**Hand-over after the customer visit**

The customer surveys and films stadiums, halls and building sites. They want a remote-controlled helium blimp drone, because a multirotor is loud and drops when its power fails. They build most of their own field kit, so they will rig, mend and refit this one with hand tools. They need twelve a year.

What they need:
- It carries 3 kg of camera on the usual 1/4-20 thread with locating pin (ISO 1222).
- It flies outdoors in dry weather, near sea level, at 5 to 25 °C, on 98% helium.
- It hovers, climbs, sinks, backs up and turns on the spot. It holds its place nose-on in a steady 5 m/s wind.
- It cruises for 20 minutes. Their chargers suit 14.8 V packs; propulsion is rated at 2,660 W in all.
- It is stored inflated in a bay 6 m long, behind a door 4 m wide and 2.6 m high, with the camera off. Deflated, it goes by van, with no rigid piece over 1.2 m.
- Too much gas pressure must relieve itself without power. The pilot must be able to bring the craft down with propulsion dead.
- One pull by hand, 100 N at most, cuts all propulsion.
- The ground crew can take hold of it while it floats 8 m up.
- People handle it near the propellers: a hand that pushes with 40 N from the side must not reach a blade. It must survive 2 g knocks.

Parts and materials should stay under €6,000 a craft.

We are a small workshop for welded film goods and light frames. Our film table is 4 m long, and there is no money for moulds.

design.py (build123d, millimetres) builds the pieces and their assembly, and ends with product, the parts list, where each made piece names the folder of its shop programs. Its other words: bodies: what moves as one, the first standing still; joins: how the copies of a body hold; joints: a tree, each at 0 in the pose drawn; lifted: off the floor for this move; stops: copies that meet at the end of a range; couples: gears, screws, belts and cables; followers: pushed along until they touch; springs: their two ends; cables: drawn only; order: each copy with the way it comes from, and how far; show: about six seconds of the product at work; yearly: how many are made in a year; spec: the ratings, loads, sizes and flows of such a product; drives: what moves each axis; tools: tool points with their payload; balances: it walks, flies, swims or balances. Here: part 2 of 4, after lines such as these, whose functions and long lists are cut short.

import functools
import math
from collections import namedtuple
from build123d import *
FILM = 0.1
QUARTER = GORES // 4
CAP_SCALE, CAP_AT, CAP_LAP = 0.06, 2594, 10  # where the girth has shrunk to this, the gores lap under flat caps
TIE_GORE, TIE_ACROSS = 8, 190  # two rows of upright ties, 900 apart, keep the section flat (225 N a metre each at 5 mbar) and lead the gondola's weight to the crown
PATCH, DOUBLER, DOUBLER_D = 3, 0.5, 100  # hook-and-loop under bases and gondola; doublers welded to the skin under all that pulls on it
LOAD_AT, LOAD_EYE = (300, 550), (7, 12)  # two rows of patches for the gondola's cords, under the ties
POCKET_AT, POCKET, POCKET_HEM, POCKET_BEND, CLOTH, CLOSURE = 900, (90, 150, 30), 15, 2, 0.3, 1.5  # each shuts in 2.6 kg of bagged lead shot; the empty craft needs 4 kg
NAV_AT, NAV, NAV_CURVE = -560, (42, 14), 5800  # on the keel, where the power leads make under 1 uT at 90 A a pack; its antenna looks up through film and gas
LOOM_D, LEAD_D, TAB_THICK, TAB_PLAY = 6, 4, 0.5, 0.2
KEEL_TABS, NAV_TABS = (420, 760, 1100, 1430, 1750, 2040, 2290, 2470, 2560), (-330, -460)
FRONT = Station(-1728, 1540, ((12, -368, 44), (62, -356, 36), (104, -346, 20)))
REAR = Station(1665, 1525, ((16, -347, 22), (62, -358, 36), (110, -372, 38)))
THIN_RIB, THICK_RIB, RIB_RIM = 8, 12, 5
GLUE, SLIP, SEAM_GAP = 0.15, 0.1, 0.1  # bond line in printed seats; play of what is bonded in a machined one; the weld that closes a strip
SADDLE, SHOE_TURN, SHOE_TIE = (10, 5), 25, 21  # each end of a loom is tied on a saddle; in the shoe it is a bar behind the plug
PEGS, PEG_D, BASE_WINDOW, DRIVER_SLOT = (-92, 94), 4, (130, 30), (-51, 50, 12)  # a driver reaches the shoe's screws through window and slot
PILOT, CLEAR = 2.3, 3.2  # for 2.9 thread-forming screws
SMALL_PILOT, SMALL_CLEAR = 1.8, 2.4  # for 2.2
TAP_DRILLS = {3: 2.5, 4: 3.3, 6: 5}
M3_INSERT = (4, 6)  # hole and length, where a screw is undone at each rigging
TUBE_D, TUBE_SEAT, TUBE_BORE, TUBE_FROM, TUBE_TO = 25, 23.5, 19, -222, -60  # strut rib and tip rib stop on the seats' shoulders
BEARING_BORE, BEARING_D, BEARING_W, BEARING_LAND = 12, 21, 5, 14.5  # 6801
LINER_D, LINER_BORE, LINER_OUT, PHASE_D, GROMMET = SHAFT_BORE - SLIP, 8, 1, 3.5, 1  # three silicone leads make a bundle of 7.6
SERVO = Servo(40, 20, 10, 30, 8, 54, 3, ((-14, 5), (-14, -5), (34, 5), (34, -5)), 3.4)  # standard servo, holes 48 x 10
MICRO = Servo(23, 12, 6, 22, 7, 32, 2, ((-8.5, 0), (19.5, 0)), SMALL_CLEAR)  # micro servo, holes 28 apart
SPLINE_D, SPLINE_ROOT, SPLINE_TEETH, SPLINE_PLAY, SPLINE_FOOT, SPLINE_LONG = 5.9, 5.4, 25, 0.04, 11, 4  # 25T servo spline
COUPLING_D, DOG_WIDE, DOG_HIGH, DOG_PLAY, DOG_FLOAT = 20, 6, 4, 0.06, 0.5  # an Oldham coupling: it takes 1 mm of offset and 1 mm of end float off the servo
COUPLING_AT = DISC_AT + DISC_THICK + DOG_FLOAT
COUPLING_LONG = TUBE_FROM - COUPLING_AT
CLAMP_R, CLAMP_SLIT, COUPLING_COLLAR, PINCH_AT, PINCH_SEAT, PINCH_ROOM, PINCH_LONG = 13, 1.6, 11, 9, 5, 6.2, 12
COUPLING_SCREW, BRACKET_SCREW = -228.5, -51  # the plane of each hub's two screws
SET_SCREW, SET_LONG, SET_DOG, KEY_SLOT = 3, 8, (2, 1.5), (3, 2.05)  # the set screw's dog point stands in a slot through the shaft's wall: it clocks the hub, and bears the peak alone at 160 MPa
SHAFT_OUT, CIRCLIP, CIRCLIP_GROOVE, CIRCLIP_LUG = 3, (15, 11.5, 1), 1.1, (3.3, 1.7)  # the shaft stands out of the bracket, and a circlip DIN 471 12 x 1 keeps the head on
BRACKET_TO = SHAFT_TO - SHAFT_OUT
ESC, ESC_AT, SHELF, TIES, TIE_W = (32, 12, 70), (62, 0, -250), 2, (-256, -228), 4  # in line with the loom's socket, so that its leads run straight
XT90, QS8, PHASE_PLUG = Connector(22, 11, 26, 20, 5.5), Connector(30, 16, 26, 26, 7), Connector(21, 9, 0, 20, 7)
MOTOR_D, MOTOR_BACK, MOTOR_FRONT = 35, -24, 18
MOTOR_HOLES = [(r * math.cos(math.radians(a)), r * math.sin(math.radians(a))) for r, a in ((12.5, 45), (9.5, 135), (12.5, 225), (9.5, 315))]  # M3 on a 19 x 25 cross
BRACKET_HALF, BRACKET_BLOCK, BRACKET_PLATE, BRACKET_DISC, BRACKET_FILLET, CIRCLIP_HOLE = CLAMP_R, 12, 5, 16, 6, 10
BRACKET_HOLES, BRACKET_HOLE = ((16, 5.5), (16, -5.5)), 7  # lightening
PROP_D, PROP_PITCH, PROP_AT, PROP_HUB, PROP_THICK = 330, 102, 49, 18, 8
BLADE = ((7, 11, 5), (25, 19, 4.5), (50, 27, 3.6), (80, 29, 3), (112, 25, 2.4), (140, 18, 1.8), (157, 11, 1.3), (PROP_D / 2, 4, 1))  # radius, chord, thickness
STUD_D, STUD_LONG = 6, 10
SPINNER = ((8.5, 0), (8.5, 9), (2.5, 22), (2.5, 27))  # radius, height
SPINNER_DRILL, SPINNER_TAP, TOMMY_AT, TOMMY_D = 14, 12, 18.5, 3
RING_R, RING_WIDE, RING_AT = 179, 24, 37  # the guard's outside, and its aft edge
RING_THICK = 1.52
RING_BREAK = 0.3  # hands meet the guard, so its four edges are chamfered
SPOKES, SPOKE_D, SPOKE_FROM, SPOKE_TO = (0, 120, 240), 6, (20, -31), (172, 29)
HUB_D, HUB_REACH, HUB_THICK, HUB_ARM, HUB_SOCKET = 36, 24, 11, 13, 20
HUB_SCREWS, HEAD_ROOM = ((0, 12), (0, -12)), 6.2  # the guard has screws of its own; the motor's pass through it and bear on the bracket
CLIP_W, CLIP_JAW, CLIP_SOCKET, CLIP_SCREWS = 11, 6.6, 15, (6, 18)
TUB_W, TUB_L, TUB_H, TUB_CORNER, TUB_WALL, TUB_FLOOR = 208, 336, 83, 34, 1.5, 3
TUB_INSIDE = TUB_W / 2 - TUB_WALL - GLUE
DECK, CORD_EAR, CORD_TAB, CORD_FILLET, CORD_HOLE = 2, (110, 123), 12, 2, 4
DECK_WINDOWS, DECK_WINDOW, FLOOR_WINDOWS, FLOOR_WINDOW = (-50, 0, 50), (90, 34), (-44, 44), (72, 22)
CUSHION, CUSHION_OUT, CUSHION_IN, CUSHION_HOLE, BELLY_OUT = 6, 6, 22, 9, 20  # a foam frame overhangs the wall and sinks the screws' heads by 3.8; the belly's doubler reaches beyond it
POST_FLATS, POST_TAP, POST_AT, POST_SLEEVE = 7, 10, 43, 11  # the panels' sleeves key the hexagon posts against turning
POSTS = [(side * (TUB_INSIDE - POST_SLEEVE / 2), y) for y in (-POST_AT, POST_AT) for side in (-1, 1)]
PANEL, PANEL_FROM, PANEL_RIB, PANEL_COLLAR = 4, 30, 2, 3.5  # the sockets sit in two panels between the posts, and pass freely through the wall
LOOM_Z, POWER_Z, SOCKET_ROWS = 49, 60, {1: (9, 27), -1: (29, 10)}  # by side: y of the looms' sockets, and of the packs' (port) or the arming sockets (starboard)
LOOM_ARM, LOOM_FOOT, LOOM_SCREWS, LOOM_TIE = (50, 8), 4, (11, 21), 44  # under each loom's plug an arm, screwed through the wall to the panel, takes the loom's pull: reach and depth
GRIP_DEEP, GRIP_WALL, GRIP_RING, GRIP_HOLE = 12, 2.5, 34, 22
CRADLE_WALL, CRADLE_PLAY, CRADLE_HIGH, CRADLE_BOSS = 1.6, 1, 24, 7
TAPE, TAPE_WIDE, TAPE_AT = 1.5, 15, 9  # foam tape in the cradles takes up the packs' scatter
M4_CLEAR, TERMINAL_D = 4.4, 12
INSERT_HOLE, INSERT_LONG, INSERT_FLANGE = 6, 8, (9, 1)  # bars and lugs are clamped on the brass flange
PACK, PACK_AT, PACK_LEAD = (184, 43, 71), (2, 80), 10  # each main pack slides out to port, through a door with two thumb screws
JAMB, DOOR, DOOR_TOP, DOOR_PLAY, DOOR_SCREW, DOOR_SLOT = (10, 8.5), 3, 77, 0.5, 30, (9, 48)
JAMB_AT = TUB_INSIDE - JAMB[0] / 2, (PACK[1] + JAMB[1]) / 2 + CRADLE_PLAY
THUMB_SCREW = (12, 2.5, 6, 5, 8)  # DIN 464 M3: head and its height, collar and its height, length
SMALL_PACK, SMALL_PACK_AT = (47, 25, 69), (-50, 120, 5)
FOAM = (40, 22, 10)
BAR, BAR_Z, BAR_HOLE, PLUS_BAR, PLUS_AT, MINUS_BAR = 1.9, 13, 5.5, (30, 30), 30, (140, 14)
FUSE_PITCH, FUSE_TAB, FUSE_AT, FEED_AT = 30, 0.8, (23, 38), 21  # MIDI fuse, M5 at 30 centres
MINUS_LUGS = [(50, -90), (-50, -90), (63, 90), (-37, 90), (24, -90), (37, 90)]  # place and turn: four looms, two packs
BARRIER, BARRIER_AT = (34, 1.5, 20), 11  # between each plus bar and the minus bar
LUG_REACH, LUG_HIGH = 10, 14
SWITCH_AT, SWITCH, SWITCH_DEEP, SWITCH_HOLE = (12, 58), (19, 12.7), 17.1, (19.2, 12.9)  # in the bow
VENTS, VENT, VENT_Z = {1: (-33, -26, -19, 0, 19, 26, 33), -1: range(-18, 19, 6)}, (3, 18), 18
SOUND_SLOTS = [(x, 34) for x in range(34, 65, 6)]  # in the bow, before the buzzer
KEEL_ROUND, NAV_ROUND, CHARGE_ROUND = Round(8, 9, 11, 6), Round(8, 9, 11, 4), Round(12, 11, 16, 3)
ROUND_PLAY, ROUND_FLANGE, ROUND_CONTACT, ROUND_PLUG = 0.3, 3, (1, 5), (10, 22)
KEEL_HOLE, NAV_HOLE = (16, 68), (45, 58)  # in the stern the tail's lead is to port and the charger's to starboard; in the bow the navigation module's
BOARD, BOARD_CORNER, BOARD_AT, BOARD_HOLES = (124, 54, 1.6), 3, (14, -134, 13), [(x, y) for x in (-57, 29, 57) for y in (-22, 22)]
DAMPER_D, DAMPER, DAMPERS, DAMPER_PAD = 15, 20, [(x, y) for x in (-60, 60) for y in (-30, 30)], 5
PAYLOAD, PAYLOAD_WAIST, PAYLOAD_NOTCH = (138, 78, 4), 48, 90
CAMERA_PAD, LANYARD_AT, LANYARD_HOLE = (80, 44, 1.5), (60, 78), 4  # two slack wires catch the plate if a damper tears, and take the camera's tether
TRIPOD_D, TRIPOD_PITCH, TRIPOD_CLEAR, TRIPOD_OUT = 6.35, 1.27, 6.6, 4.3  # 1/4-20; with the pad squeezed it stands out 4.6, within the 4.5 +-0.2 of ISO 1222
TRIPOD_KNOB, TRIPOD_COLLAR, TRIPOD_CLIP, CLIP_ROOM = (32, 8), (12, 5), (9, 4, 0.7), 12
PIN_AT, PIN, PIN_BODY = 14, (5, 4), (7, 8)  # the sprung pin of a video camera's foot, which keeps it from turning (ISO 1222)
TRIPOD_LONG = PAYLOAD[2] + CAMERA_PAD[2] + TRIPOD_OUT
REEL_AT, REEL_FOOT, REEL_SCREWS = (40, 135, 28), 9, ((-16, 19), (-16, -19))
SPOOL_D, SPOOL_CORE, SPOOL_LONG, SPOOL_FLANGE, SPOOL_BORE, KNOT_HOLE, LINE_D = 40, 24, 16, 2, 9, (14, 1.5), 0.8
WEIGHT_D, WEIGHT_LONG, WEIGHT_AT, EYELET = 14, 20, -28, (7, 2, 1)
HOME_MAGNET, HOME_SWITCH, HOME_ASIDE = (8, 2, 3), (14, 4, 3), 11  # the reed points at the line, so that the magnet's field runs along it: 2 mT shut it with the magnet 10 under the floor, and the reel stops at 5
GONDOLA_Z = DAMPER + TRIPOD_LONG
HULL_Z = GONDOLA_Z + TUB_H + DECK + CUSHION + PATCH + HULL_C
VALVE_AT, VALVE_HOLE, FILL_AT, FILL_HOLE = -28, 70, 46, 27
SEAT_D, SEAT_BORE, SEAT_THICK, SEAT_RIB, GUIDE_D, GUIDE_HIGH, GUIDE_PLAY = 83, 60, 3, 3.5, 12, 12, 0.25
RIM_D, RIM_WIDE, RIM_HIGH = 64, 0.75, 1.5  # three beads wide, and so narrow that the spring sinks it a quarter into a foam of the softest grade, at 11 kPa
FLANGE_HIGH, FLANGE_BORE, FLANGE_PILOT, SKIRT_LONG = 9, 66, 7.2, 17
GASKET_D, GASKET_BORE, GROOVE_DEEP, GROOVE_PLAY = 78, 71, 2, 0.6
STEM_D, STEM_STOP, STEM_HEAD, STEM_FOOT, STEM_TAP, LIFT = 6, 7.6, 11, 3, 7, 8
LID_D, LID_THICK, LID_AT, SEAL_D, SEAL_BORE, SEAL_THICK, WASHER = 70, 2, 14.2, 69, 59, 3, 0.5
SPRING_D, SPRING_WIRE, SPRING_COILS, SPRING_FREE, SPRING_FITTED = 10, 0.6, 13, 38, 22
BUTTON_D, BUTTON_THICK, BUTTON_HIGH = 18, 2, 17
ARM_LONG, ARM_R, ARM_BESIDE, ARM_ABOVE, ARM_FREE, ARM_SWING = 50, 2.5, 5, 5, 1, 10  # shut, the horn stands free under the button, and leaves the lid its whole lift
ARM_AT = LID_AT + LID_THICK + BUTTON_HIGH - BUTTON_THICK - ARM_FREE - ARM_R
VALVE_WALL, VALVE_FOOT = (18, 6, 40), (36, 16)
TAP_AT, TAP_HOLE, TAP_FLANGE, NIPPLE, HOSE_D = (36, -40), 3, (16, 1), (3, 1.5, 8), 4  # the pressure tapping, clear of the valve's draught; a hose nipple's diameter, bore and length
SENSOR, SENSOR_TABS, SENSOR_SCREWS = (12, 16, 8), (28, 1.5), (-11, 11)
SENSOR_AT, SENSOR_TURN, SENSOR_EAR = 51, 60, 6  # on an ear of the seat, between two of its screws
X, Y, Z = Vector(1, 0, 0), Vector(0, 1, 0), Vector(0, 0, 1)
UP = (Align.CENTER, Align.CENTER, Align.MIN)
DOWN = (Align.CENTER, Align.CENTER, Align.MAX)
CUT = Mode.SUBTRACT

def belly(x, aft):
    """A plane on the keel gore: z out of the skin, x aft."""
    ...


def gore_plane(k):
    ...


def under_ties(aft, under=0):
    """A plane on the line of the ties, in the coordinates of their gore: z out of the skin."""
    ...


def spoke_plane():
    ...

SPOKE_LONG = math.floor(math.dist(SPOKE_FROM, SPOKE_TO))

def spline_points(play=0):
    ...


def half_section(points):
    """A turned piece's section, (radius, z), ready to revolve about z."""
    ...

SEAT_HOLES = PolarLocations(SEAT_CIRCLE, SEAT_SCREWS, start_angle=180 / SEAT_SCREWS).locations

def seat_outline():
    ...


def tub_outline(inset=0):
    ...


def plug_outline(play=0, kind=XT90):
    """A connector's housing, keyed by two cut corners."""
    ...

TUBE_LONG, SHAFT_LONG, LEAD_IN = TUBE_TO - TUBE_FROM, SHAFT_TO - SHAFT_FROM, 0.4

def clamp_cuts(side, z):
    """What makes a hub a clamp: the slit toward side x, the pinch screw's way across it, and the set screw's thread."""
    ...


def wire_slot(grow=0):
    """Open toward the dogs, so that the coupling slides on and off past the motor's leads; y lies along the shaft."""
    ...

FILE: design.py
def make_coupling():
    """Clamped on the shaft, against the bearing's inner ring; its dogs lie along y, below the origin. The slit runs on into the wires' slot."""
    r, top, seat = COUPLING_D / 2, COUPLING_LONG, BEARING_BORE / 2
    collar = top - 1 - COUPLING_COLLAR
    with BuildPart() as coupling:
        revolve(half_section([(seat, -DOG_HIGH), (r - LEAD_IN, -DOG_HIGH), (r, LEAD_IN - DOG_HIGH), (r, collar), (CLAMP_R - LEAD_IN, collar), (CLAMP_R, collar + LEAD_IN), (CLAMP_R, top - 1 - LEAD_IN), (CLAMP_R - LEAD_IN, top - 1),
                              (BEARING_LAND / 2, top - 1), (BEARING_LAND / 2, top), (seat + LEAD_IN, top), (seat, top - LEAD_IN)]), Axis.Z)
        with Locations(*[(side * (DOG_WIDE - DOG_PLAY + COUPLING_D) / 2, 0) for side in (1, -1)]):
            Box(COUPLING_D, 2 * COUPLING_D, DOG_HIGH, align=DOWN, mode=CUT)
        extrude(Plane.YZ * wire_slot(), amount=r, mode=CUT)
        add(clamp_cuts(1, COUPLING_SCREW - COUPLING_AT), mode=CUT)
    return coupling.part


def make_wire_liner():
    with BuildPart() as liner:
        revolve(half_section([(LINER_BORE / 2, -LINER_OUT), (LINER_D / 2, -LINER_OUT), (LINER_D / 2, SHAFT_LONG + LINER_OUT), (LINER_BORE / 2, SHAFT_LONG + LINER_OUT)]), Axis.Z)
    return liner.part


def make_grommet():
    """It lines the coupling's slot, and shares its origin."""
    with BuildPart() as grommet:
        extrude(Plane.YZ * wire_slot(-SLIP / 2), amount=COUPLING_D / 2)
        extrude(Plane.YZ * wire_slot(-GROMMET), amount=COUPLING_D / 2, mode=CUT)
        Cylinder(COUPLING_D / 2, COUPLING_LONG, align=UP, mode=Mode.INTERSECT)
        Cylinder(BEARING_BORE / 2, COUPLING_LONG, align=UP, mode=CUT)
    return grommet.part


def make_servo_case(size=SERVO):
    """The origin is on the output's axis, at the upper face of the tabs."""
    with BuildPart() as case:
        with BuildSketch(Plane.XY.offset(-size.below)), Locations((size.long / 2 - size.axis, 0)):
            RectangleRounded(size.long, size.wide, 1.5)
        extrude(amount=size.below + size.above)
        with BuildSketch():
            with Locations((size.long / 2 - size.axis, 0)):
                RectangleRounded(size.tabs, size.wide - 1.5, 2.5)
            with Locations(*size.holes):
                Circle(size.hole / 2, mode=CUT)
        extrude(amount=-size.tab)
        with Locations((0, 0, size.above)):
            Cylinder(size.wide / 5 + 0.02, 6, align=DOWN, mode=CUT)
    return case.part


def make_servo_output():
    top = SPLINE_FOOT + SPLINE_LONG - 0.2
    with BuildPart() as output:
        with Locations((0, 0, SPLINE_FOOT)):
            Cylinder(SERVO.wide / 5, SPLINE_FOOT - SERVO.above + 6, align=DOWN)
        with BuildSketch(Plane.XY.offset(SPLINE_FOOT)):
            Polygon(*spline_points(), align=None)
        extrude(amount=top - SPLINE_FOOT)
        with Locations((0, 0, top)):
            Cylinder(1.5, 7, align=DOWN, mode=CUT)
    return output.part


def make_block(size, radius=2):
    """A bought unit in its sleeve or case, about its centre."""
    with BuildPart() as block:
        Box(*size)
        fillet(block.edges().filter_by(Axis.X), radius)
    return block.part


def make_speed_controller():
    """The motor's socket is sunk in its outboard end."""
    with BuildPart() as controller:
        Box(*ESC)
        fillet(controller.edges().filter_by(Axis.Z), 2)
        extrude(Pos(0, 0, ESC[2] / 2) * plug_outline(-1.02, PHASE_PLUG), amount=-8, mode=CUT)
    return controller.part


def make_cable_tie():
    with BuildPart() as tie:
        with BuildSketch():
            RectangleRounded(ESC[0] + 2, ESC[1] + SHELF + 2, 1)
            with Locations((0, -(ESC[1] + SHELF) / 2 - 2)):
                Rectangle(5, 4)
            Rectangle(ESC[0], ESC[1] + SHELF, mode=CUT)
        extrude(amount=TIE_W / 2, both=True)
    return tie.part


def make_loom_tie():
    """Round a saddle and the loom that lies on it. The origin is on the saddle's face, and the loom runs along z."""
    wide, thick = SADDLE
    with BuildPart() as tie:
        with BuildSketch():
            for grow, mode in ((1, Mode.ADD), (0, CUT)):
                half = wide / 2 + grow
                with BuildLine():
                    Polyline((half, 0), (half, -thick - grow), (-half, -thick - grow), (-half, 0))
                    ThreePointArc((-half, 0), (0, LOOM_D + grow), (half, 0))
                make_face(mode=mode)
            with Locations((wide / 2 + 2.5, 0)):
                Rectangle(4, 5)
        extrude(amount=TIE_W / 2, both=True)
    return tie.part


def make_socket(kind=XT90):
    """Its mouth is at z = 0 and faces +z."""
    with BuildPart() as socket:
        extrude(plug_outline(0, kind), amount=-kind.socket)
        extrude(plug_outline(-1, kind), amount=-8, mode=CUT)
    return socket.part


def make_plug(kind=XT90):
    with BuildPart() as plug:
        extrude(plug_outline(0, kind), amount=kind.plug)
        extrude(plug_outline(-1, kind), amount=-8)
    return plug.part


# ======== Head

def make_motor_bracket():
    """In the outrigger's axes: a clamp hub on the shaft's end, and a plate behind the motor."""
    back, block = -MOTOR_BACK + BRACKET_PLATE, BRACKET_TO - BRACKET_BLOCK
    with BuildPart() as bracket:
        with BuildSketch(Plane.XY.offset(block)):
            Circle(BRACKET_HALF)
            Rectangle(back, 2 * BRACKET_HALF, align=(Align.MIN, Align.CENTER))
        extrude(amount=BRACKET_BLOCK)
        with BuildSketch(Plane.YZ.offset(-MOTOR_BACK)) as plate:
            Circle(BRACKET_DISC)
            Rectangle(2 * BRACKET_HALF, -BRACKET_TO, align=(Align.CENTER, Align.MAX))
            fillet([v for v in plate.vertices() if abs(abs(v.X) - BRACKET_HALF) < 0.01 and v.Y > BRACKET_TO], BRACKET_FILLET)
            Circle(CIRCLIP_HOLE / 2, mode=CUT)
            with Locations(*[(y, x) for x, y in MOTOR_HOLES]):
                Circle(CLEAR / 2, mode=CUT)
            with Locations(*[(y, x) for x, y in HUB_SCREWS]):
                Circle(1.5, mode=CUT)
        extrude(amount=BRACKET_PLATE)
        with Locations((0, 0, TUBE_TO)):
            Cylinder(BEARING_LAND / 2, block - TUBE_TO, align=UP)
            Cylinder(BEARING_BORE / 2, BRACKET_TO - TUBE_TO, align=UP, mode=CUT)
            Cone(BEARING_BORE / 2 + LEAD_IN, BEARING_BORE / 2, LEAD_IN, align=UP, mode=CUT)
        with Locations(*[(x, y, block) for x, y in BRACKET_HOLES]):
            Cylinder(BRACKET_HOLE / 2, BRACKET_BLOCK, align=UP, mode=CUT)
        add(clamp_cuts(-1, BRACKET_SCREW), mode=CUT)
    return bracket.part


def make_motor_stator():
    r = MOTOR_D / 2
    with BuildPart() as stator:
        revolve(half_section([(2.52, MOTOR_BACK), (r - 2, MOTOR_BACK), (r, MOTOR_BACK + 2), (r, MOTOR_BACK + 7), (r - 3.5, MOTOR_BACK + 7), (r - 3.5, MOTOR_FRONT - 5), (2.52, MOTOR_FRONT - 5)]), Axis.Z)
        with Locations(*[(x, y, MOTOR_BACK) for x, y in MOTOR_HOLES]):
            Cylinder(1.5, 6, align=UP, mode=CUT)
    return stator.part


PROP_SEAT, STUD_TOP = PROP_AT - PROP_THICK / 2, PROP_AT + PROP_THICK / 2 + STUD_LONG


def make_motor_rotor():
    """Bell, shaft and bolt-on propeller adapter."""
    r, front = MOTOR_D / 2, MOTOR_FRONT
    with BuildPart() as rotor:
        revolve(half_section([(0, MOTOR_BACK - 2.5), (3.5, MOTOR_BACK - 2.5), (3.5, MOTOR_BACK), (2.5, MOTOR_BACK), (2.5, front - 5), (4, front - 5), (4, front - 3), (r - 3, front - 3), (r - 3, MOTOR_BACK + 7.5), (r, MOTOR_BACK + 7.5),
                              (r, front - 2), (r - 2, front), (9, front), (9, front + 3), (5, front + 6), (5, PROP_SEAT - 6), (8, PROP_SEAT - 3), (8, PROP_SEAT), (STUD_D / 2, PROP_SEAT), (STUD_D / 2, STUD_TOP), (0, STUD_TOP)]), Axis.Z)
        with Locations((0, 0, front)), PolarLocations(12, 6):
            Cylinder(2, 3, align=DOWN, mode=CUT)
    return rotor.part


def make_right_propeller():
    """Two blades along x, which pull toward +z when they turn right-handed about z."""
    with BuildPart() as blade:
        for radius, chord, thick in BLADE:
            with BuildSketch(Plane.YZ.offset(radius)):
                Ellipse(chord / 2, thick / 2, rotation=min(math.degrees(math.atan(PROP_PITCH / (2 * math.pi * radius))), 24))
        loft()
    with BuildPart() as propeller:
        Cylinder(PROP_HUB / 2, PROP_THICK)
        with PolarLocations(0, 2):
            add(blade.part)
        Hole(STUD_D / 2 + 0.03)
    return propeller.part


def make_left_propeller():
    return mirror(make_right_propeller(), Plane.XZ)


SPINNER_ARC, SPINNER_TIP = 17.5, 1
DRILL_POINT = 0.3  # height of a drill's cone, in diameters


def make_spinner():
    (r, _), shoulder, neck, tip = SPINNER
    core = TAP_DRILLS[STUD_D] / 2
    with BuildPart() as spinner:
        with BuildSketch(Plane.XZ):
            with BuildLine():
                Polyline(shoulder, (r, 0), (STUD_D / 2, 0), (STUD_D / 2, SPINNER_TAP), (core, SPINNER_TAP), (core, SPINNER_DRILL), (0, SPINNER_DRILL + 2 * core * DRILL_POINT), (0, tip[1]), (tip[0] - SPINNER_TIP, tip[1]), (tip[0], tip[1] - SPINNER_TIP), neck)
                RadiusArc(neck, shoulder, SPINNER_ARC)
            make_face()
        revolve(axis=Axis.Z)
        with Locations((0, 0, TOMMY_AT)):
            Cylinder(TOMMY_D / 2, 20, rotation=(90, 0, 0), mode=CUT)
    return spinner.part


HUB_AT = MOTOR_BACK - BRACKET_PLATE


def make_spoke_hub():
    spoke, back = spoke_plane(), HUB_AT - HUB_THICK
    mouth = spoke.origin + spoke.z_dir * HUB_SOCKET
    chin = mouth - spoke.y_dir * HUB_ARM / 2
    with BuildPart() as arm:
        with Locations(spoke):
            Cylinder(HUB_ARM / 2 - 0.5, HUB_SOCKET, align=UP)
        with BuildSketch(Plane.XZ):
            Polygon((10, back), (chin.X - (chin.Z - back), back), (chin.X, chin.Z), (mouth.X, mouth.Z), (spoke.origin.X, spoke.origin.Z), (10, spoke.origin.Z), align=None)
        extrude(amount=HUB_ARM / 2, both=True)
    with BuildPart() as hub:
        with BuildSketch(Plane.XY.offset(back)):
            RegularPolygon(HUB_D / 2, len(SPOKES), major_radius=False)
            Circle(HUB_REACH, mode=Mode.INTERSECT)
        extrude(amount=HUB_THICK)
        with PolarLocations(0, len(SPOKES)):
            add(arm.part)
            with Locations(spoke):
                Cylinder(SPOKE_D / 2 + GLUE, HUB_SOCKET + 1, align=UP, mode=CUT)
        Hole(CIRCLIP_HOLE / 2)
        with Locations(*MOTOR_HOLES):
            Hole(HEAD_ROOM / 2)
        with Locations(*HUB_SCREWS):
            Hole(CLEAR / 2)
    return hub.part


def make_ring_clip():
    """The origin is on the guard's outside, at its aft edge."""
    spoke = Plane(Pos(-RING_R, 0, -RING_AT) * spoke_plane().offset(SPOKE_LONG).location)
    mouth, side = spoke.origin - spoke.z_dir * CLIP_SOCKET, spoke.y_dir * CLIP_W / 2
    with BuildPart() as clip:
        with BuildSketch(Plane.XZ) as outline:
            flat = lambda p: (p.X, p.Z)
            Polygon(flat(mouth + side), flat(mouth - side), flat(spoke.origin + spoke.z_dir * 4 - side), (CLIP_JAW, -6), (CLIP_JAW, RING_WIDE + 1), (-1, RING_WIDE + 1), (-1, 0), (-RING_THICK - 3, 0), align=None)
            fillet(outline.vertices().group_by(Axis.X)[-1] + outline.vertices().sort_by(Axis.X)[:2], 1.5)
        extrude(amount=CLIP_W / 2, both=True)
        with Locations((-RING_R, 0, 0)):
            Cylinder(RING_R, 2 * RING_WIDE, align=UP, mode=CUT)
        with BuildSketch(spoke):
            Circle(SPOKE_D / 2 + GLUE)
            Rectangle(SPOKE_D / 2 + GLUE, SPOKE_D / 2 + GLUE, rotation=-45, align=Align.MIN)  # a pointed roof prints without support, and vents the glue
        extrude(amount=-CLIP_SOCKET - 1, mode=CUT)
        with Locations(*[(0, 0, z) for z in CLIP_SCREWS]):
            Cylinder(SMALL_PILOT / 2, 20, rotation=(0, 90, 0), mode=CUT)
    return clip.part


def make_guard_ring():
    with BuildPart() as ring:
        with BuildSketch():
            Circle(RING_R)
            Circle(RING_R - RING_THICK, mode=CUT)
        extrude(amount=RING_WIDE)
        chamfer(ring.edges().filter_by(GeomType.CIRCLE), RING_BREAK)
        with PolarLocations(RING_R, len(SPOKES)), Locations(*[(0, 0, z) for z in CLIP_SCREWS]):
            Cylinder(SMALL_CLEAR / 2, 4 * RING_THICK, rotation=(0, 90, 0), mode=CUT)
    return ring.part


# ======== Gondola

FUSES = [(sx * FUSE_AT[0], sy * FUSE_AT[1]) for sy in (-1, 1) for sx in (1, -1)]
PLUS_HOLES = [(x - math.copysign(FUSE_PITCH / 2, x), y) for x, y in FUSES] + [(0, -FEED_AT), (0, FEED_AT)]
FUSE_POSTS = [(x + math.copysign(FUSE_PITCH / 2, x), y) for x, y in FUSES]
TERMINALS = [(x, y, BAR_Z) for x, y in PLUS_HOLES + FUSE_POSTS] + [(x, 0, BAR_Z) for x, _ in MINUS_LUGS]
LOOM_SOCKETS = [Plane((sx * (TUB_W / 2 + 1), sy * SOCKET_ROWS[sx][0], LOOM_Z), x_dir=Z * sx, z_dir=X * sx) for sy in (-1, 1) for sx in (1, -1)]
PACK_SOCKETS, ARMING_SOCKETS = ([Plane((sx * (TUB_W / 2 + 1), sy * SOCKET_ROWS[sx][1], POWER_Z), x_dir=Z * sx, z_dir=X * sx) for sy in (-1, 1)] for sx in (1, -1))
CORD_EARS = [(sx * CORD_EAR[0], sy * CORD_EAR[1]) for sy in (-1, 1) for sx in (-1, 1)]
KEEL_SOCKET, CHARGE_SOCKET = (Plane((side * KEEL_HOLE[0], TUB_L / 2, KEEL_HOLE[1]), x_dir=X, z_dir=Y) for side in (1, -1))
SWITCH_PLANE, NAV_SOCKET = (Plane((x, -TUB_L / 2, z), x_dir=X, z_dir=-Y) for x, z in (SWITCH_AT, NAV_HOLE))
ROUND_SOCKETS = (KEEL_SOCKET, KEEL_ROUND), (NAV_SOCKET, NAV_ROUND), (CHARGE_SOCKET, CHARGE_ROUND)
FAIRLEAD = REEL_AT[0] + SPLINE_FOOT + SPOOL_LONG / 2, REEL_AT[1] + (SPOOL_CORE + LINE_D) / 2
POST_LONG, WALL_HIGH = TUB_H - TUB_FLOOR, TUB_H + DECK - 0.3
PACK_ROWS = -PACK_AT[1], PACK_AT[1]
JAMBS = [(JAMB_AT[0], y + side * JAMB_AT[1]) for y in PACK_ROWS for side in (-1, 1)]
DOOR_WIDE, CRADLE_END = 2 * JAMB_AT[1] + JAMB[1], PACK_AT[0] - PACK[0] / 2 - CRADLE_PLAY


def cradle_screws(pack, middle=(0, 0)):
    return [(middle[0] + side * ((pack[0] + CRADLE_BOSS) / 2 + CRADLE_PLAY), middle[1]) for side in (-1, 1)]


FLOOR_SCREWS = [*JAMBS, *[(CRADLE_END - CRADLE_BOSS / 2, y) for y in PACK_ROWS], *cradle_screws(SMALL_PACK, SMALL_PACK_AT), *[(REEL_AT[0] + x, REEL_AT[1] + y) for x, y in REEL_SCREWS]]
STANDOFFS = [(BOARD_AT[0] + x, BOARD_AT[1] + y) for x, y in BOARD_HOLES]


def make_gondola_floor():
    """The cords take it by four ears, and so carry all that stands on it or hangs from it."""
    with BuildPart() as floor:
        with BuildSketch() as plate:
            add(tub_outline(TUB_WALL + GLUE))
            with Locations((0, -CORD_EAR[1]), (0, CORD_EAR[1])):
                SlotCenterToCenter(2 * CORD_EAR[0], CORD_TAB)
            fillet([v for v in plate.vertices() if abs(abs(v.X) - TUB_INSIDE) < 0.01 and abs(abs(abs(v.Y) - CORD_EAR[1]) - CORD_TAB / 2) < 0.01], CORD_FILLET)
            for places, d in ((POSTS + DAMPERS + [FAIRLEAD], M4_CLEAR), (FLOOR_SCREWS + STANDOFFS, CLEAR + 0.2), (CORD_EARS, CORD_HOLE), ([(-LANYARD_AT[1], 0), (LANYARD_AT[1], 0)], LANYARD_HOLE)):
                with Locations(*places):
                    Circle(d / 2, mode=CUT)
            with Locations(*[(x, y) for x in FLOOR_WINDOWS for y in PACK_ROWS]):  # air for the packs
                SlotOverall(*FLOOR_WINDOW, mode=CUT)
        extrude(amount=TUB_FLOOR)
    return floor.part


def socket_holes(side, play):
    """The sockets of one side: x along the wall from its middle, y up."""
    with BuildSketch() as holes:
        for kind, y, z in zip((XT90, QS8), SOCKET_ROWS[side], (LOOM_Z, POWER_Z)):
            with Locations((-y, z), (y, z)):
                add(plug_outline(play, kind), rotation=90 * side)
    return holes.sketch


def loom_screws(side):
    return [(way * SOCKET_ROWS[side][0], z) for way in (-1, 1) for z in LOOM_SCREWS]


def wall_openings(side):
    """Sockets' windows, screw holes, vents, notches for the ears and, to port, the doorways."""
    with BuildSketch() as openings:
        add(socket_holes(side, 0.4))
        with Locations(*loom_screws(side)):
            Circle(CLEAR / 2 + 0.1)
        with Locations(*[(y, VENT_Z) for y in VENTS[side]]):
            SlotOverall(VENT[1], VENT[0], rotation=90)
        with Locations((-CORD_EAR[1], 0), (CORD_EAR[1], 0)):
            Rectangle(CORD_TAB + 2 * CORD_FILLET + 0.6, 2 * TUB_FLOOR + 0.6)
        if side > 0:
            with Locations(*[(y, 0) for y in PACK_ROWS]):
                RectangleRounded(DOOR_WIDE, 2 * DOOR_TOP, 3)
    return openings.sketch


def make_gondola_wall():
    """One strip round the edges of floor and deck, with its seam in the stern."""
    with BuildPart() as wall:
        with BuildSketch():
            add(tub_outline())
            add(tub_outline(TUB_WALL), mode=CUT)
            with Locations((0, TUB_L / 2)):
                Rectangle(SEAM_GAP, 4 * TUB_WALL, mode=CUT)
        extrude(amount=WALL_HIGH)
        for side in (1, -1):
            extrude(Plane.YZ * wall_openings(side), amount=TUB_W, dir=X * side, mode=CUT)
        for plane, kind in ROUND_SOCKETS:
            with Locations(plane):
                Cylinder((kind.thread + ROUND_PLAY) / 2, 4 * TUB_WALL, mode=CUT)
        with Locations(SWITCH_PLANE):
            Box(*SWITCH_HOLE, 4 * TUB_WALL, mode=CUT)
        with BuildSketch(Plane.XZ.offset(TUB_L / 2)), Locations(*SOUND_SLOTS):
            SlotOverall(VENT[1], VENT[0], rotation=90)
        extrude(amount=-TUB_WALL, mode=CUT)
    return wall.part


def make_gondola_deck():
    with BuildPart() as deck:
        with BuildSketch():
            add(tub_outline(TUB_WALL + GLUE))
            with Locations(*POSTS, *JAMBS):
                Circle(M4_CLEAR / 2, mode=CUT)
            with Locations(*[(x, 0) for x in DECK_WINDOWS]):
                SlotOverall(*DECK_WINDOW, rotation=90, mode=CUT)
        extrude(amount=DECK)
    return deck.part


def make_deck_cushion():
    with BuildPart() as cushion:
        with BuildSketch():
            add(tub_outline(-CUSHION_OUT))
            add(tub_outline(CUSHION_IN), mode=CUT)
            with Locations(*POSTS):
                Circle(CUSHION_HOLE / 2, mode=CUT)
        extrude(amount=CUSHION)
    return cushion.part


def make_loom_bracket():
    """x runs out from the wall and y up from the gondola's underside. The saddle stands far enough out for the plug to be drawn."""
    (reach, deep), arm, saddle = LOOM_ARM, LOOM_Z - XT90.wide / 2 - 1, LOOM_Z - LOOM_D / 2
    under, sole, knee, (inner, outer) = saddle - SADDLE[1], LOOM_SCREWS[0] - 5, XT90.plug + 11, (LOOM_TIE + side * (TIE_W / 2 + 1) for side in (-1, 1))
    with BuildPart() as bracket:
        with BuildSketch():
            Polygon((0, sole), (LOOM_FOOT, sole), (LOOM_FOOT, arm - deep - 3), (LOOM_FOOT + 3, arm - deep), (knee + 4, arm - deep + 2), (inner, under), (outer, under), (outer, under - 2), (reach, under - 2),
                    (reach, saddle), (knee + 6, saddle), (knee, arm), (0, arm), align=None)
        extrude(amount=SADDLE[0] / 2, both=True)
        with Locations(*[(0, z) for z in LOOM_SCREWS]):
            Cylinder(CLEAR / 2, 3 * LOOM_FOOT, rotation=(0, 90, 0), mode=CUT)
    return bracket.part


def make_gondola_post():
    with BuildPart() as post:
        with BuildSketch():
            RegularPolygon(POST_FLATS / 2, 6, major_radius=False, rotation=30)
        extrude(amount=POST_LONG)
        for z, align in ((0, UP), (POST_LONG, DOWN)):
            with Locations((0, 0, z)):
                Cylinder(2, POST_TAP, align=align, mode=CUT)
    return post.part

def make_panel(side):
    """Takes the sockets' push and pull, and by two legs that of the loom brackets, to two posts. It has the gondola's origin."""
    face, inward, top = Plane.YZ.offset(side * TUB_INSIDE), X * -side, TUB_H - 0.2
    with BuildPart() as panel:
        with BuildSketch(face), Locations((0, (PANEL_FROM + top) / 2)):
            Rectangle(2 * POST_AT, top - PANEL_FROM)
        extrude(amount=PANEL, dir=inward)
        with BuildSketch(face):
            with Locations((0, PANEL_FROM + PANEL_RIB / 2), (0, top - PANEL_RIB / 2)):
                Rectangle(2 * POST_AT, PANEL_RIB)
            with Locations(*[(y, (TUB_FLOOR + top) / 2) for y in (-POST_AT, POST_AT)]):
                Rectangle(POST_SLEEVE, top - TUB_FLOOR)
            with Locations(*[(way * SOCKET_ROWS[side][0], TUB_FLOOR) for way in (-1, 1)]):
                Rectangle(SADDLE[0], LOOM_Z - TUB_FLOOR, align=(Align.CENTER, Align.MIN))
            add(socket_holes(side, PANEL_COLLAR))
            with Locations(*loom_screws(side)):
                Circle(PILOT / 2, mode=CUT)
        extrude(amount=POST_SLEEVE, dir=inward)
        extrude(face * socket_holes(side, GLUE), amount=POST_SLEEVE, dir=inward, mode=CUT)
        with BuildSketch(), Locations(*[(x, y) for x, y in POSTS if x * side > 0]):
            RegularPolygon(POST_FLATS / 2 + GLUE, 6, major_radius=False, rotation=30)
        extrude(amount=TUB_H, mode=CUT)
    return panel.part


def make_pack_panel():
    return make_panel(1)


def make_arming_panel():
    return make_panel(-1)


def make_arming_grip():
    """Holds both arming plugs, so that one pull on its ring stops all four thrusters. The origin is between the plugs' backs."""
    pitch = 2 * SOCKET_ROWS[-1][1]
    web = pitch - QS8.thick - 2 * GLUE
    with BuildPart() as grip:
        with BuildSketch():
            RectangleRounded(QS8.wide + 2 * GRIP_WALL, pitch + QS8.thick + 2 * GRIP_WALL, GRIP_WALL)
            with GridLocations(1, pitch, 1, 2):
                add(plug_outline(GLUE, QS8), mode=CUT)
        extrude(amount=-GRIP_DEEP)
        with BuildSketch(Plane.XZ):
            Rectangle(GRIP_RING, GRIP_RING / 2, align=(Align.CENTER, Align.MIN))
            with Locations((0, GRIP_RING / 2)):
                Circle(GRIP_RING / 2)
                Circle(GRIP_HOLE / 2, mode=CUT)
        extrude(amount=web / 2, both=True)
    return grip.part


def make_pack_cradle():
    """A fence round a main pack, open to port between two jambs that reach from floor to deck. The origin is on the floor, under the pack's middle line."""
    room, length = PACK[1] + 2 * CRADLE_PLAY, TUB_INSIDE - CRADLE_END
    jambs, boss = [(JAMB_AT[0], side * JAMB_AT[1]) for side in (-1, 1)], (CRADLE_END - CRADLE_BOSS / 2, 0)
    with BuildPart() as cradle:
        with BuildSketch():
            with Locations((CRADLE_END + (length - CRADLE_WALL) / 2, 0)):
                Rectangle(length + CRADLE_WALL, room + 2 * CRADLE_WALL)
            with Locations(boss):
                Rectangle(CRADLE_BOSS, CRADLE_BOSS + 2)
            with Locations((CRADLE_END + length / 2, 0)):
                Rectangle(length, room, mode=CUT)
        extrude(amount=CRADLE_HIGH)
        with Locations(*jambs):
            Box(*JAMB, POST_LONG - 0.2, align=UP)
            Cylinder(PEG_D / 2, POST_LONG + DECK - 0.2, align=UP)
        chamfer([e for e in cradle.edges().filter_by(Axis.Z).group_by(Axis.X)[-1] if abs(abs(e.center().Y) - room / 2) < 0.01], 0.8)
        with Locations(*jambs, boss):
            Cylinder(PILOT / 2, 9, align=UP, mode=CUT)
        with Locations(*[Plane((TUB_INSIDE, y, DOOR_SCREW - TUB_FLOOR), z_dir=X) for _, y in jambs]):
            Hole(M3_INSERT[0] / 2, JAMB[0])
    return cradle.part


def make_pack_door():
    """x runs along the wall from the pack's middle, y up. The pack's leads lie in the slot, and the aft door is turned over."""
    bottom, top = TUB_FLOOR, DOOR_TOP - DOOR_PLAY
    with BuildPart() as door:
        with BuildSketch():
            with Locations((0, (bottom + top) / 2)):
                RectangleRounded(DOOR_WIDE - 2 * DOOR_PLAY, top - bottom, 3)
            with Locations((PACK_LEAD, top)):
                SlotOverall(2 * (top - DOOR_SLOT[1]), DOOR_SLOT[0], rotation=90, mode=CUT)
            with Locations(*[(side * JAMB_AT[1], DOOR_SCREW) for side in (-1, 1)]):
                Circle(CLEAR / 2 + 0.1, mode=CUT)
        extrude(amount=DOOR)
    return door.part


def make_control_cradle():
    """A fence round the control pack, screwed to the floor from below."""
    room = SMALL_PACK[0] + 2 * CRADLE_PLAY, SMALL_PACK[1] + 2 * CRADLE_PLAY
    with BuildPart() as cradle:
        with BuildSketch():
            RectangleRounded(room[0] + 2 * CRADLE_WALL, room[1] + 2 * CRADLE_WALL, 2)
            with Locations(*cradle_screws(SMALL_PACK)):
                Rectangle(CRADLE_BOSS, CRADLE_BOSS + 2)
                Circle(PILOT / 2, mode=CUT)
        extrude(amount=CRADLE_HIGH)
        with Locations((0, 0, SMALL_PACK_AT[2] - TUB_FLOOR)):
            Box(*room, CRADLE_HIGH, align=UP, mode=CUT)
        chamfer([e for e in cradle.edges().group_by(Axis.Z)[-1] if min(abs(e.length - side) for side in room) < 0.01 and abs(e.center().Y) < room[1] / 2 + 0.01], 0.8)
    return cradle.part


def make_cradle_tape(pack, open_end=False):
    with BuildPart() as tape:
        with BuildSketch():
            for grow, mode in ((CRADLE_PLAY, Mode.ADD), (CRADLE_PLAY - TAPE, CUT)):
                Rectangle(pack[0] + 2 * grow, pack[1] + 2 * grow, mode=mode)
        extrude(amount=TAPE_WIDE)
        if open_end:
            split(bisect_by=Plane.YZ.offset(pack[0] / 2 - JAMB[0]), keep=Keep.BOTTOM)
    return tape.part


def make_terminal_block():
    """Posts for bars, fuses and lugs, on a sole that the dampers' screws clamp to the floor."""
    with BuildPart() as block:
        with BuildSketch():
            RectangleRounded(MINUS_BAR[0], 2 * FUSE_AT[1] + TERMINAL_D + 2, 7)
            with Locations(*DAMPERS):
                Circle(M4_CLEAR / 2, mode=CUT)
        extrude(amount=DAMPER_PAD - TUB_FLOOR)
        with Locations((0, -BARRIER_AT), (0, BARRIER_AT)):
            Box(*BARRIER, align=UP)
        for x, y, top in TERMINALS:
            high = top - INSERT_FLANGE[1] - TUB_FLOOR
            with Locations((x, y, high)):
                Cylinder(TERMINAL_D / 2, high, align=DOWN)
                Cylinder(INSERT_HOLE / 2, INSERT_LONG, align=DOWN, mode=CUT)
    return block.part


def make_round_socket(kind):
    """The origin is on the wall's outside."""
    with BuildPart() as socket:
        Cylinder(kind.thread / 2, kind.long, align=DOWN)
        Cylinder(kind.flange / 2, ROUND_FLANGE, align=UP)
        with Locations((0, 0, ROUND_FLANGE)), PolarLocations(kind.thread / 4, kind.pins):
            Cylinder(ROUND_CONTACT[0] / 2, ROUND_CONTACT[1], align=DOWN, mode=CUT)
    return socket.part


def make_round_plug(kind):
    with BuildPart() as plug:
        Cylinder(ROUND_PLUG[0] / 2, ROUND_PLUG[1], align=UP)
        chamfer(plug.edges().group_by(Axis.Z)[-1], 2)
        with PolarLocations(kind.thread / 4, kind.pins):
            Cylinder(ROUND_CONTACT[0] / 2, ROUND_CONTACT[1] - 1, align=DOWN)
    return plug.part


def make_standoff():
    return make_nut(3, 5.5, BOARD_AT[2] - TUB_FLOOR)


def make_foam_pad():
    with BuildPart() as pad:
        with BuildSketch():
            RectangleRounded(*FOAM[:2], 3)
        extrude(amount=FOAM[2])
    return pad.part


def make_main_pack():
    with BuildPart() as pack:
        Box(*PACK, align=UP)
        fillet(pack.edges(), 3)
    return pack.part


def make_bar(size, holes):
    with BuildPart() as bar:
        with BuildSketch():
            RectangleRounded(*size, 3)
            with Locations(*holes):
                Circle(BAR_HOLE / 2, mode=CUT)
        extrude(amount=BAR)
    return bar.part


def make_plus_bar():
    return make_bar(PLUS_BAR, [(x, y - PLUS_AT) for x, y in PLUS_HOLES if y > 0])


def make_minus_bar():
    return make_bar(MINUS_BAR, [(x, 0) for x, _ in MINUS_LUGS])


def make_fuse():
    with BuildPart() as fuse:
        with BuildSketch():
            SlotCenterToCenter(FUSE_PITCH, 12)
            with GridLocations(FUSE_PITCH, 1, 2, 1):
                Circle(2.65, mode=CUT)
        extrude(amount=FUSE_TAB)
        with Locations((0, 0, -1.5)):
            Box(14, 12.4, 7, align=UP)
    return fuse.part


def make_cable_lug():
    with BuildPart() as lug:
        with BuildSketch():
            with Locations((LUG_REACH / 2, 0)):
                SlotCenterToCenter(LUG_REACH, 10)
            Circle(2.65, mode=CUT)
        extrude(amount=BAR)
        with Locations((LUG_REACH, 0)):
            Cylinder(3.8, LUG_HIGH, align=UP)
    return lug.part


def make_control_board():
    with BuildPart() as board:
        with BuildSketch():
            RectangleRounded(*BOARD[:2], BOARD_CORNER)
            with Locations(*BOARD_HOLES):
                Circle(CLEAR / 2, mode=CUT)
        extrude(amount=BOARD[2])
    return board.part


def make_navigation_module():
    with BuildPart() as module:
        Cylinder(NAV[0] / 2, NAV[1], align=UP)
        fillet(module.edges().group_by(Axis.Z)[-1], 4)
    return module.part


def make_rocker_switch():
    with BuildPart() as switch:
        Box(*SWITCH, 11, align=DOWN)
        Box(7.8, 4.8, SWITCH_DEEP, align=DOWN)
        Box(21, 15, 2, align=UP)
        with BuildSketch(Plane.XZ):  # the barbs that catch behind the panel
            Polygon((-SWITCH[0] / 2 - 0.5, -TUB_WALL), (-SWITCH[0] / 2, -8), (SWITCH[0] / 2, -8), (SWITCH[0] / 2 + 0.5, -TUB_WALL), align=None)
        extrude(amount=3, both=True)
        with BuildSketch(Plane.XZ):
            Polygon((-8.3, 2), (8.3, 2), (8.3, 5), (-8.3, 3), align=None)
        extrude(amount=5, both=True)
    return switch.part


def make_damper():
    with BuildPart() as damper:
        Cylinder(DAMPER_D / 2, DAMPER, align=UP)
        for z, align in ((0, UP), (DAMPER, DOWN)):
            with Locations((0, 0, z)):
                Cylinder(2, 5.5, align=align, mode=CUT)
    return damper.part


def make_payload_plate():
    with BuildPart() as plate:
        with BuildSketch() as outline:
            RectangleRounded(*PAYLOAD[:2], 9)
            with Locations((0, -PAYLOAD[1] / 2), (0, PAYLOAD[1] / 2)):
                SlotOverall(PAYLOAD_NOTCH, PAYLOAD[1] - PAYLOAD_WAIST, mode=CUT)
            fillet([v for v in outline.vertices() if abs(abs(v.X) - PAYLOAD_NOTCH / 2) < 0.01], 3)
            for places, d in (([(0, 0)], TRIPOD_CLEAR), ([(PIN_AT, 0)], PIN_BODY[0] + SLIP), (DAMPERS, M4_CLEAR), ([(-LANYARD_AT[0], 0), (LANYARD_AT[0], 0)], LANYARD_HOLE)):
                with Locations(*places):
                    Circle(d / 2, mode=CUT)
        extrude(amount=PAYLOAD[2])
    return plate.part


def make_camera_pad():
    with BuildPart() as pad:
        with BuildSketch():
            RectangleRounded(*CAMERA_PAD[:2], 5)
            Circle(CLIP_ROOM / 2, mode=CUT)
            with Locations((PIN_AT, 0)):
                Circle(PIN_BODY[0] / 2, mode=CUT)
        extrude(amount=CAMERA_PAD[2])
    return pad.part


def make_tripod_screw():
    """A knob screw, captive by a clip under the plate."""
    (knob, high), (collar, neck), r, groove = TRIPOD_KNOB, TRIPOD_COLLAR, TRIPOD_D / 2, -PAYLOAD[2] - SLIP
    with BuildPart() as screw:
        revolve(half_section([(0, -TRIPOD_LONG), (r - 0.6, -TRIPOD_LONG), (r, 0.6 - TRIPOD_LONG), (r, groove - TRIPOD_CLIP[2] - 0.05), (TRIPOD_CLIP[1] / 2, groove - TRIPOD_CLIP[2] - 0.05), (TRIPOD_CLIP[1] / 2, groove), (r, groove),
                              (r, 0), (collar / 2, 0), (collar / 2, neck), (knob / 2, neck), (knob / 2, neck + high), (0, neck + high)]), Axis.Z)
        with Locations((0, 0, neck)), PolarLocations(knob / 2 + 1, 12):
            Cylinder(2.5, high, align=UP, mode=CUT)
    return screw.part


def make_camera_pin():
    """The origin is on the plate's underside."""
    with BuildPart() as pin:
        Cylinder(PIN_BODY[0] / 2, PIN_BODY[1], align=UP)
        Cylinder(PIN[0] / 2, CAMERA_PAD[2] + PIN[1], align=DOWN)
        chamfer(pin.edges().group_by(Axis.Z)[0], 0.8)
    return pin.part


def make_thumb_screw():
    head, high, collar, neck, length = THUMB_SCREW
    with BuildPart() as screw:
        revolve(half_section([(0, -length), (1.5, -length), (1.5, 0), (collar / 2, 0), (collar / 2, neck), (head / 2, neck), (head / 2, neck + high), (0, neck + high)]), Axis.Z)
    return screw.part


REEL = Plane(REEL_AT, x_dir=Z, z_dir=X)


def make_reel_bracket():
    """Holds the winch servo by its tabs. The origin is under the tabs' upper face, on the foot's underside."""
    axis, face = REEL_AT[2] - TUB_FLOOR, -SERVO.tab
    with BuildPart() as bracket:
        with Locations((face - THIN_RIB / 2, 0)):
            Box(THIN_RIB, 32, axis + 40, align=UP)
        with Locations(*[(face - 10, y) for _, y in REEL_SCREWS]):
            Box(20, 10, REEL_FOOT, align=UP)
        with Locations(*REEL_SCREWS):
            Hole(PILOT / 2)
        with BuildSketch(Plane((0, 0, axis), x_dir=Z, z_dir=X)):
            with Locations((SERVO.long / 2 - SERVO.axis, 0)):
                Rectangle(SERVO.long + 0.8, SERVO.wide + 0.8)
            with Locations(*SERVO.holes):
                Circle(PILOT / 2)
        extrude(amount=-20, mode=CUT)
    return bracket.part


def make_spool():
    r, core = SPOOL_D / 2, SPOOL_CORE / 2
    with BuildPart() as spool:
        revolve(half_section([(0, 0), (r, 0), (r, SPOOL_FLANGE), (core, SPOOL_FLANGE), (core, SPOOL_LONG - SPOOL_FLANGE), (r, SPOOL_LONG - SPOOL_FLANGE), (r, SPOOL_LONG), (SPOOL_BORE / 2, SPOOL_LONG), (SPOOL_BORE / 2, SPLINE_LONG), (0, SPLINE_LONG)]), Axis.Z)
        with BuildSketch():
            Polygon(*spline_points(SPLINE_PLAY), align=None)
        extrude(amount=SPLINE_LONG, mode=CUT)
        with Locations((KNOT_HOLE[0], 0, SPOOL_LONG)):  # the line is knotted behind this hole
            Cylinder(KNOT_HOLE[1] / 2, SPOOL_FLANGE, align=DOWN, mode=CUT)
    return spool.part


def make_eyelet():
    """Guides the line through the floor; both mouths are rounded."""
    (outside, bore, flange), shank = EYELET, (M4_CLEAR - SLIP) / 2
    with BuildPart() as eyelet:
        revolve(half_section([(bore / 2, 0), (shank, 0), (shank, TUB_FLOOR), (outside / 2, TUB_FLOOR), (outside / 2, TUB_FLOOR + flange), (bore / 2, TUB_FLOOR + flange)]), Axis.Z)
        fillet(eyelet.edges().filter_by(GeomType.CIRCLE).group_by(SortBy.RADIUS)[0], 0.9)
    return eyelet.part


WEIGHT_KNOT, WEIGHT_NOSE, WEIGHT_BORE, WEIGHT_CHAMFER = (5, 10), (HOME_MAGNET[0], 8), 1.5, 1


def make_drop_weight():
    r = WEIGHT_D / 2
    with BuildPart() as weight:
        revolve(half_section([(WEIGHT_KNOT[0] / 2, 0), (r - WEIGHT_CHAMFER, 0), (r, WEIGHT_CHAMFER), (r, WEIGHT_LONG - WEIGHT_NOSE[1]), (WEIGHT_NOSE[0] / 2, WEIGHT_LONG), (WEIGHT_BORE / 2, WEIGHT_LONG), (WEIGHT_BORE / 2, WEIGHT_KNOT[1]), (WEIGHT_KNOT[0] / 2, WEIGHT_KNOT[1])]), Axis.Z)
    return weight.part


# ======== Valves

VALVE_SERVO = Plane((ARM_LONG, -ARM_BESIDE - ARM_ABOVE - MICRO.above, ARM_AT), x_dir=-Z, z_dir=Y)
SENSOR_PLACE = Rot(0, 0, SENSOR_TURN) * Pos(SENSOR_AT, 0, SENSOR_EAR)


def make_valve_seat():
    wall = VALVE_SERVO.origin.Y - MICRO.tab - VALVE_WALL[1] / 2
    with BuildPart() as seat:
        with BuildSketch():
            add(seat_outline())
            with Locations((ARM_LONG + (VALVE_WALL[0] - VALVE_FOOT[0]) / 2, wall + 3)):
                Rectangle(*VALVE_FOOT)
            Circle(SEAT_BORE / 2, mode=CUT)
            with Locations(*SEAT_HOLES):
                Circle(CLEAR / 2, mode=CUT)
        extrude(amount=SEAT_THICK)
        with BuildSketch():  # a collar and three spokes keep the rim flat
            Circle(SEAT_BORE / 2 + SEAT_RIB)
            Circle(SEAT_BORE / 2, mode=CUT)
            with PolarLocations(SEAT_BORE / 4 + 1, 3):
                Rectangle(SEAT_BORE / 2, SEAT_RIB)
        extrude(amount=GUIDE_HIGH - RIM_HIGH)
        with BuildSketch():
            Circle((RIM_D + RIM_WIDE) / 2)
            Circle((RIM_D - RIM_WIDE) / 2, mode=CUT)
            Circle(GUIDE_D / 2)
        extrude(amount=GUIDE_HIGH)
        with Locations((ARM_LONG, wall)):
            Box(*VALVE_WALL, align=UP)
        with Locations(SENSOR_PLACE):
            Box(SENSOR[0], SENSOR_TABS[0], SENSOR_EAR, align=DOWN)
            with Locations((-SENSOR[0], 0, -SENSOR_EAR)):
                Box(SENSOR[0], SENSOR_TABS[0], SEAT_THICK, align=UP)
            with Locations(*[(0, y) for y in SENSOR_SCREWS]):
                Hole(SMALL_PILOT / 2)
        Hole(STEM_D / 2 + GUIDE_PLAY)
        with BuildSketch(VALVE_SERVO.offset(-MICRO.tab)):
            with Locations((MICRO.long / 2 - MICRO.axis, 0)):
                Rectangle(MICRO.long + 0.6, MICRO.wide + 0.6)
            with Locations(*MICRO.holes):
                Circle(SMALL_PILOT / 2)
        extrude(amount=-VALVE_WALL[1], mode=CUT)
    return seat.part


def make_valve_flange():
    """Stays bonded on the film; its skirt keeps slack film off the stem. The origin is on the face that takes the seat."""
    with BuildPart() as flange:
        extrude(seat_outline(), amount=-FLANGE_HIGH)
        Cylinder(VALVE_HOLE / 2 - GLUE, FLANGE_HIGH + SKIRT_LONG, align=DOWN)
        Hole(FLANGE_BORE / 2)
        with BuildSketch():
            Circle(GASKET_D / 2 + GROOVE_PLAY)
            Circle(GASKET_BORE / 2 - GROOVE_PLAY, mode=CUT)
        extrude(amount=-GROOVE_DEEP, mode=CUT)
        with Locations(*SEAT_HOLES):
            Cylinder(PILOT / 2, FLANGE_PILOT, align=DOWN, mode=CUT)
    return flange.part


STEM_DRILL = STEM_TAP + 2
STEM_STEPS = [LID_AT - WASHER + depth for depth in (LIFT, SPRING_FITTED, SPRING_FITTED + STEM_FOOT)]  # lift stop, spring seat, end


def make_valve_stem():
    """The origin is on the end that carries the lid."""
    stop, seat, top = STEM_STEPS
    with BuildPart() as stem:
        revolve(half_section([(1.5, 0), (STEM_D / 2 - LEAD_IN, 0), (STEM_D / 2, LEAD_IN), (STEM_D / 2, stop), (STEM_STOP / 2, stop), (STEM_STOP / 2, seat), (STEM_HEAD / 2, seat), (STEM_HEAD / 2, top), (0, top),
                              (0, STEM_DRILL + 2.5 * DRILL_POINT), (1.25, STEM_DRILL), (1.25, STEM_TAP), (1.5, STEM_TAP)]), Axis.Z)
    return stem.part


def make_washer(outside, bore, thick):
    with BuildPart() as washer:
        with BuildSketch():
            Circle(outside / 2)
            Circle(bore / 2, mode=CUT)
        extrude(amount=thick)
    return washer.part


def make_valve_lid():
    return make_washer(LID_D, CLEAR, LID_THICK)


def make_lift_button():
    r, neck, under = BUTTON_D / 2, STEM_D / 2, BUTTON_HIGH - BUTTON_THICK
    with BuildPart() as button:
        revolve(half_section([(CLEAR / 2, 0), (neck, 0), (neck, under), (r, under), (r, BUTTON_HIGH), (CLEAR / 2, BUTTON_HIGH)]), Axis.Z)
    return button.part


def make_valve_seal():
    return make_washer(SEAL_D, SEAL_BORE, SEAL_THICK)


def make_valve_gasket():
    return make_washer(GASKET_D, GASKET_BORE, SEAL_THICK)


def make_valve_spring():
    return make_washer(SPRING_D, SPRING_D - 2 * SPRING_WIRE, SPRING_FITTED)


def make_servo_arm():
    """The micro servo's output with its horn, which points along +y."""
    middle = MICRO.above + ARM_ABOVE
    with BuildPart() as arm:
        with Locations((0, 0, MICRO.above - 6)):
            Cylinder(MICRO.wide / 5, middle - MICRO.above + 6, align=UP)
        with BuildSketch(Plane.XY.offset(middle)), Locations((0, ARM_LONG / 2)):
            SlotCenterToCenter(ARM_LONG, 2 * ARM_R, rotation=90)
        extrude(amount=1.2, both=True)
    return arm.part


def make_fill_valve():
    with BuildPart() as valve:
        revolve(half_section([(9, -10), (13, -10), (13, 0), (22, 0), (22, 2), (14, 2), (14, 8), (17, 8), (17, 18), (15, 20), (0, 20), (0, 17), (9, 17)]), Axis.Z)
    return valve.part


def make_pressure_tap():
    (flange, thick), (d, bore, long) = TAP_FLANGE, NIPPLE
    with BuildPart() as tap:
        revolve(half_section([(bore / 2, 0), (flange / 2, 0), (flange / 2, thick), (d, thick), (d, thick + long), (d / 2, thick + long), (d / 2, thick + 2 * long), (bore / 2, thick + 2 * long)]), Axis.Z)
    return tap.part


def make_pressure_sensor():
    with BuildPart() as sensor:
        with BuildSketch():
            RectangleRounded(SENSOR[0] - 4, SENSOR_TABS[0], 2)
            with Locations(*[(0, y) for y in SENSOR_SCREWS]):
                Circle(SMALL_CLEAR / 2, mode=CUT)
        extrude(amount=SENSOR_TABS[1])
        Box(*SENSOR, align=UP)
        with Locations((0, 0, SENSOR[2])):
            Cylinder(NIPPLE[0] / 2, NIPPLE[2], align=UP)
            Cylinder(NIPPLE[1] / 2, NIPPLE[2], align=UP, mode=CUT)
    return sensor.part


# ======== Standard parts

def make_screw(d, length, head, high, socket, kind="cap"):
    """A socket cap, a button or a cross-recessed pan head with a pointed shank."""
    top = {"cap": [(head / 2, 0.9 * high), (0.45 * head, high)], "button": [(head / 2, 0.15 * high), (0.4 * head, 0.62 * high), (0.22 * head, high)], "pan": [(head / 2, 0.55 * high), (0.33 * head, high)]}[kind]
    tip = [(0.1 * d, -length), (d / 2, 0.8 * d - length)] if kind == "pan" else [(0.38 * d, -length), (d / 2, 0.12 * d - length)]
    with BuildPart() as screw:
        revolve(half_section([(0, -length), *tip, (d / 2, 0), (head / 2, 0), *top, (0, high)]), Axis.Z)
        with BuildSketch(Plane.XY.offset(high)):
            if kind == "pan":
                Rectangle(socket, socket / 4)
                Rectangle(socket / 4, socket)
            else:
                RegularPolygon(socket / 2, 6, major_radius=False)
        extrude(amount=-0.55 * high, mode=CUT)
    return screw.part


def make_set_screw():
    """With a dog point, at whose tip the origin lies."""
    r, (dog, long) = SET_SCREW / 2, SET_DOG
    with BuildPart() as screw:
        revolve(half_section([(0, 0), (dog / 2, 0), (dog / 2, long), (r, long + r - dog / 2), (r, SET_LONG), (0, SET_LONG)]), Axis.Z)
        with BuildSketch(Plane.XY.offset(SET_LONG)):
            RegularPolygon(r / 2, 6, major_radius=False)
        extrude(amount=-2, mode=CUT)
    return screw.part


def make_circlip():
    (outside, bore, thick), (lug, eye) = CIRCLIP, CIRCLIP_LUG
    eyes = PolarLocations((bore + lug) / 2 + SLIP, 2, start_angle=160, angular_range=80)
    with BuildPart() as clip:
        with BuildSketch():
            Circle(outside / 2)
            with eyes:
                Circle(lug / 2)
                Circle(eye / 2, mode=CUT)
            Circle(bore / 2, mode=CUT)
            Rectangle(outside, thick, align=(Align.MAX, Align.CENTER), mode=CUT)
        extrude(amount=thick)
    return clip.part


def make_insert(d):
    with BuildPart() as insert:
        Cylinder(INSERT_HOLE / 2, INSERT_LONG, align=DOWN)
        Cylinder(INSERT_FLANGE[0] / 2, INSERT_FLANGE[1], align=DOWN)
        Hole(d / 2)
    return insert.part


def make_small_insert():
    return make_washer(M3_INSERT[0], 3, -M3_INSERT[1])


def make_nut(d, flats, high):
    with BuildPart() as nut:
        with BuildSketch():
            RegularPolygon(flats / 2, 6, major_radius=False)
            Circle(d / 2, mode=CUT)
        extrude(amount=high)
    return nut.part


# ======== Places

def nth(piece, unit, per=1, j=0):
    """The name of the j-th of the copies that each outrigger has."""
    return f"{piece}-{unit * per + j + 1}"


def each(piece, count, first=1):
    return [f"{piece}-{i}" for i in range(first, first + count)]


def own(piece, unit, per):
    return each(piece, per, unit * per + 1)


def at(frame, point=(0, 0, 0)):
    return (frame * Pos(point)).position


def along(frame, way):
    return at(frame, way) - frame.position


def gore_name(k):
    return {0: "Side gore", QUARTER: "Keel gore"}.get(k) or f"{'Left' if k > 0 else 'Right'} gore {abs(k)}"


def gore_places(k):
    return [HULL * turn * gore_plane(k).location for turn in GORE_TURNS]


HULL = Pos(0, 0, HULL_Z)
GONDOLA = Pos(0, 0, GONDOLA_Z)
FLIP = Rot(180, 0, 0)
GORE_TURNS = [Rot(0, 0, 0), Rot(0, 180, 0), Rot(180, 0, 0), Rot(0, 0, 180)]  # each shape lies twice aft and twice forward
GORE_KINDS = range(1 - QUARTER, QUARTER + 1)
TIE_LINES = {nth(gore_name(k), j): place * Pos(0, -math.copysign(TIE_ACROSS, k)) for k in (TIE_GORE, -TIE_GORE) for j, place in enumerate(gore_places(k))}
LOWER_LINES = {gore: line for gore, line in TIE_LINES.items() if along(line, Z).Z < 0}
LOAD_PATCHES = [(gore, line * under_ties(aft).location) for gore, line in LOWER_LINES.items() for aft in LOAD_AT]
POCKET_PATCHES = [belly(0, -POCKET_AT).location * Rot(0, 0, 180), belly(0, POCKET_AT).location]
POCKETS = [place * Pos(0, 0, DOUBLER) for place in POCKET_PATCHES]
KEEL = 3 * QUARTER
LEAD_TABS = [(KEEL + 1, aft) for aft in KEEL_TABS] + [(KEEL, aft) for aft in NAV_TABS]
NOSE_CAP = Plane((0, -CAP_AT, HULL_Z), x_dir=X, z_dir=-Y).location
TAIL_CAP = Plane((0, CAP_AT, HULL_Z), x_dir=-X, z_dir=Y).location
VALVE, TAP = TAIL_CAP * Pos(VALVE_AT, 0, FILM + FLANGE_HIGH) * Rot(0, 0, -90), TAIL_CAP * Pos(*TAP_AT, FILM)
Unit = namedtuple("Unit", "name station side hand frame")
UNITS = [Unit(f"{end} {name}", station, side, side * way, Plane((side * station.out, station.aft, HULL_Z), x_dir=Y, z_dir=X * side).location)
         for end, station, way in (("front", FRONT, 1), ("rear", REAR, -1)) for name, side in (("port", 1), ("starboard", -1))]
HEAD = Plane((0, 0, 0), x_dir=Z, z_dir=-X).location
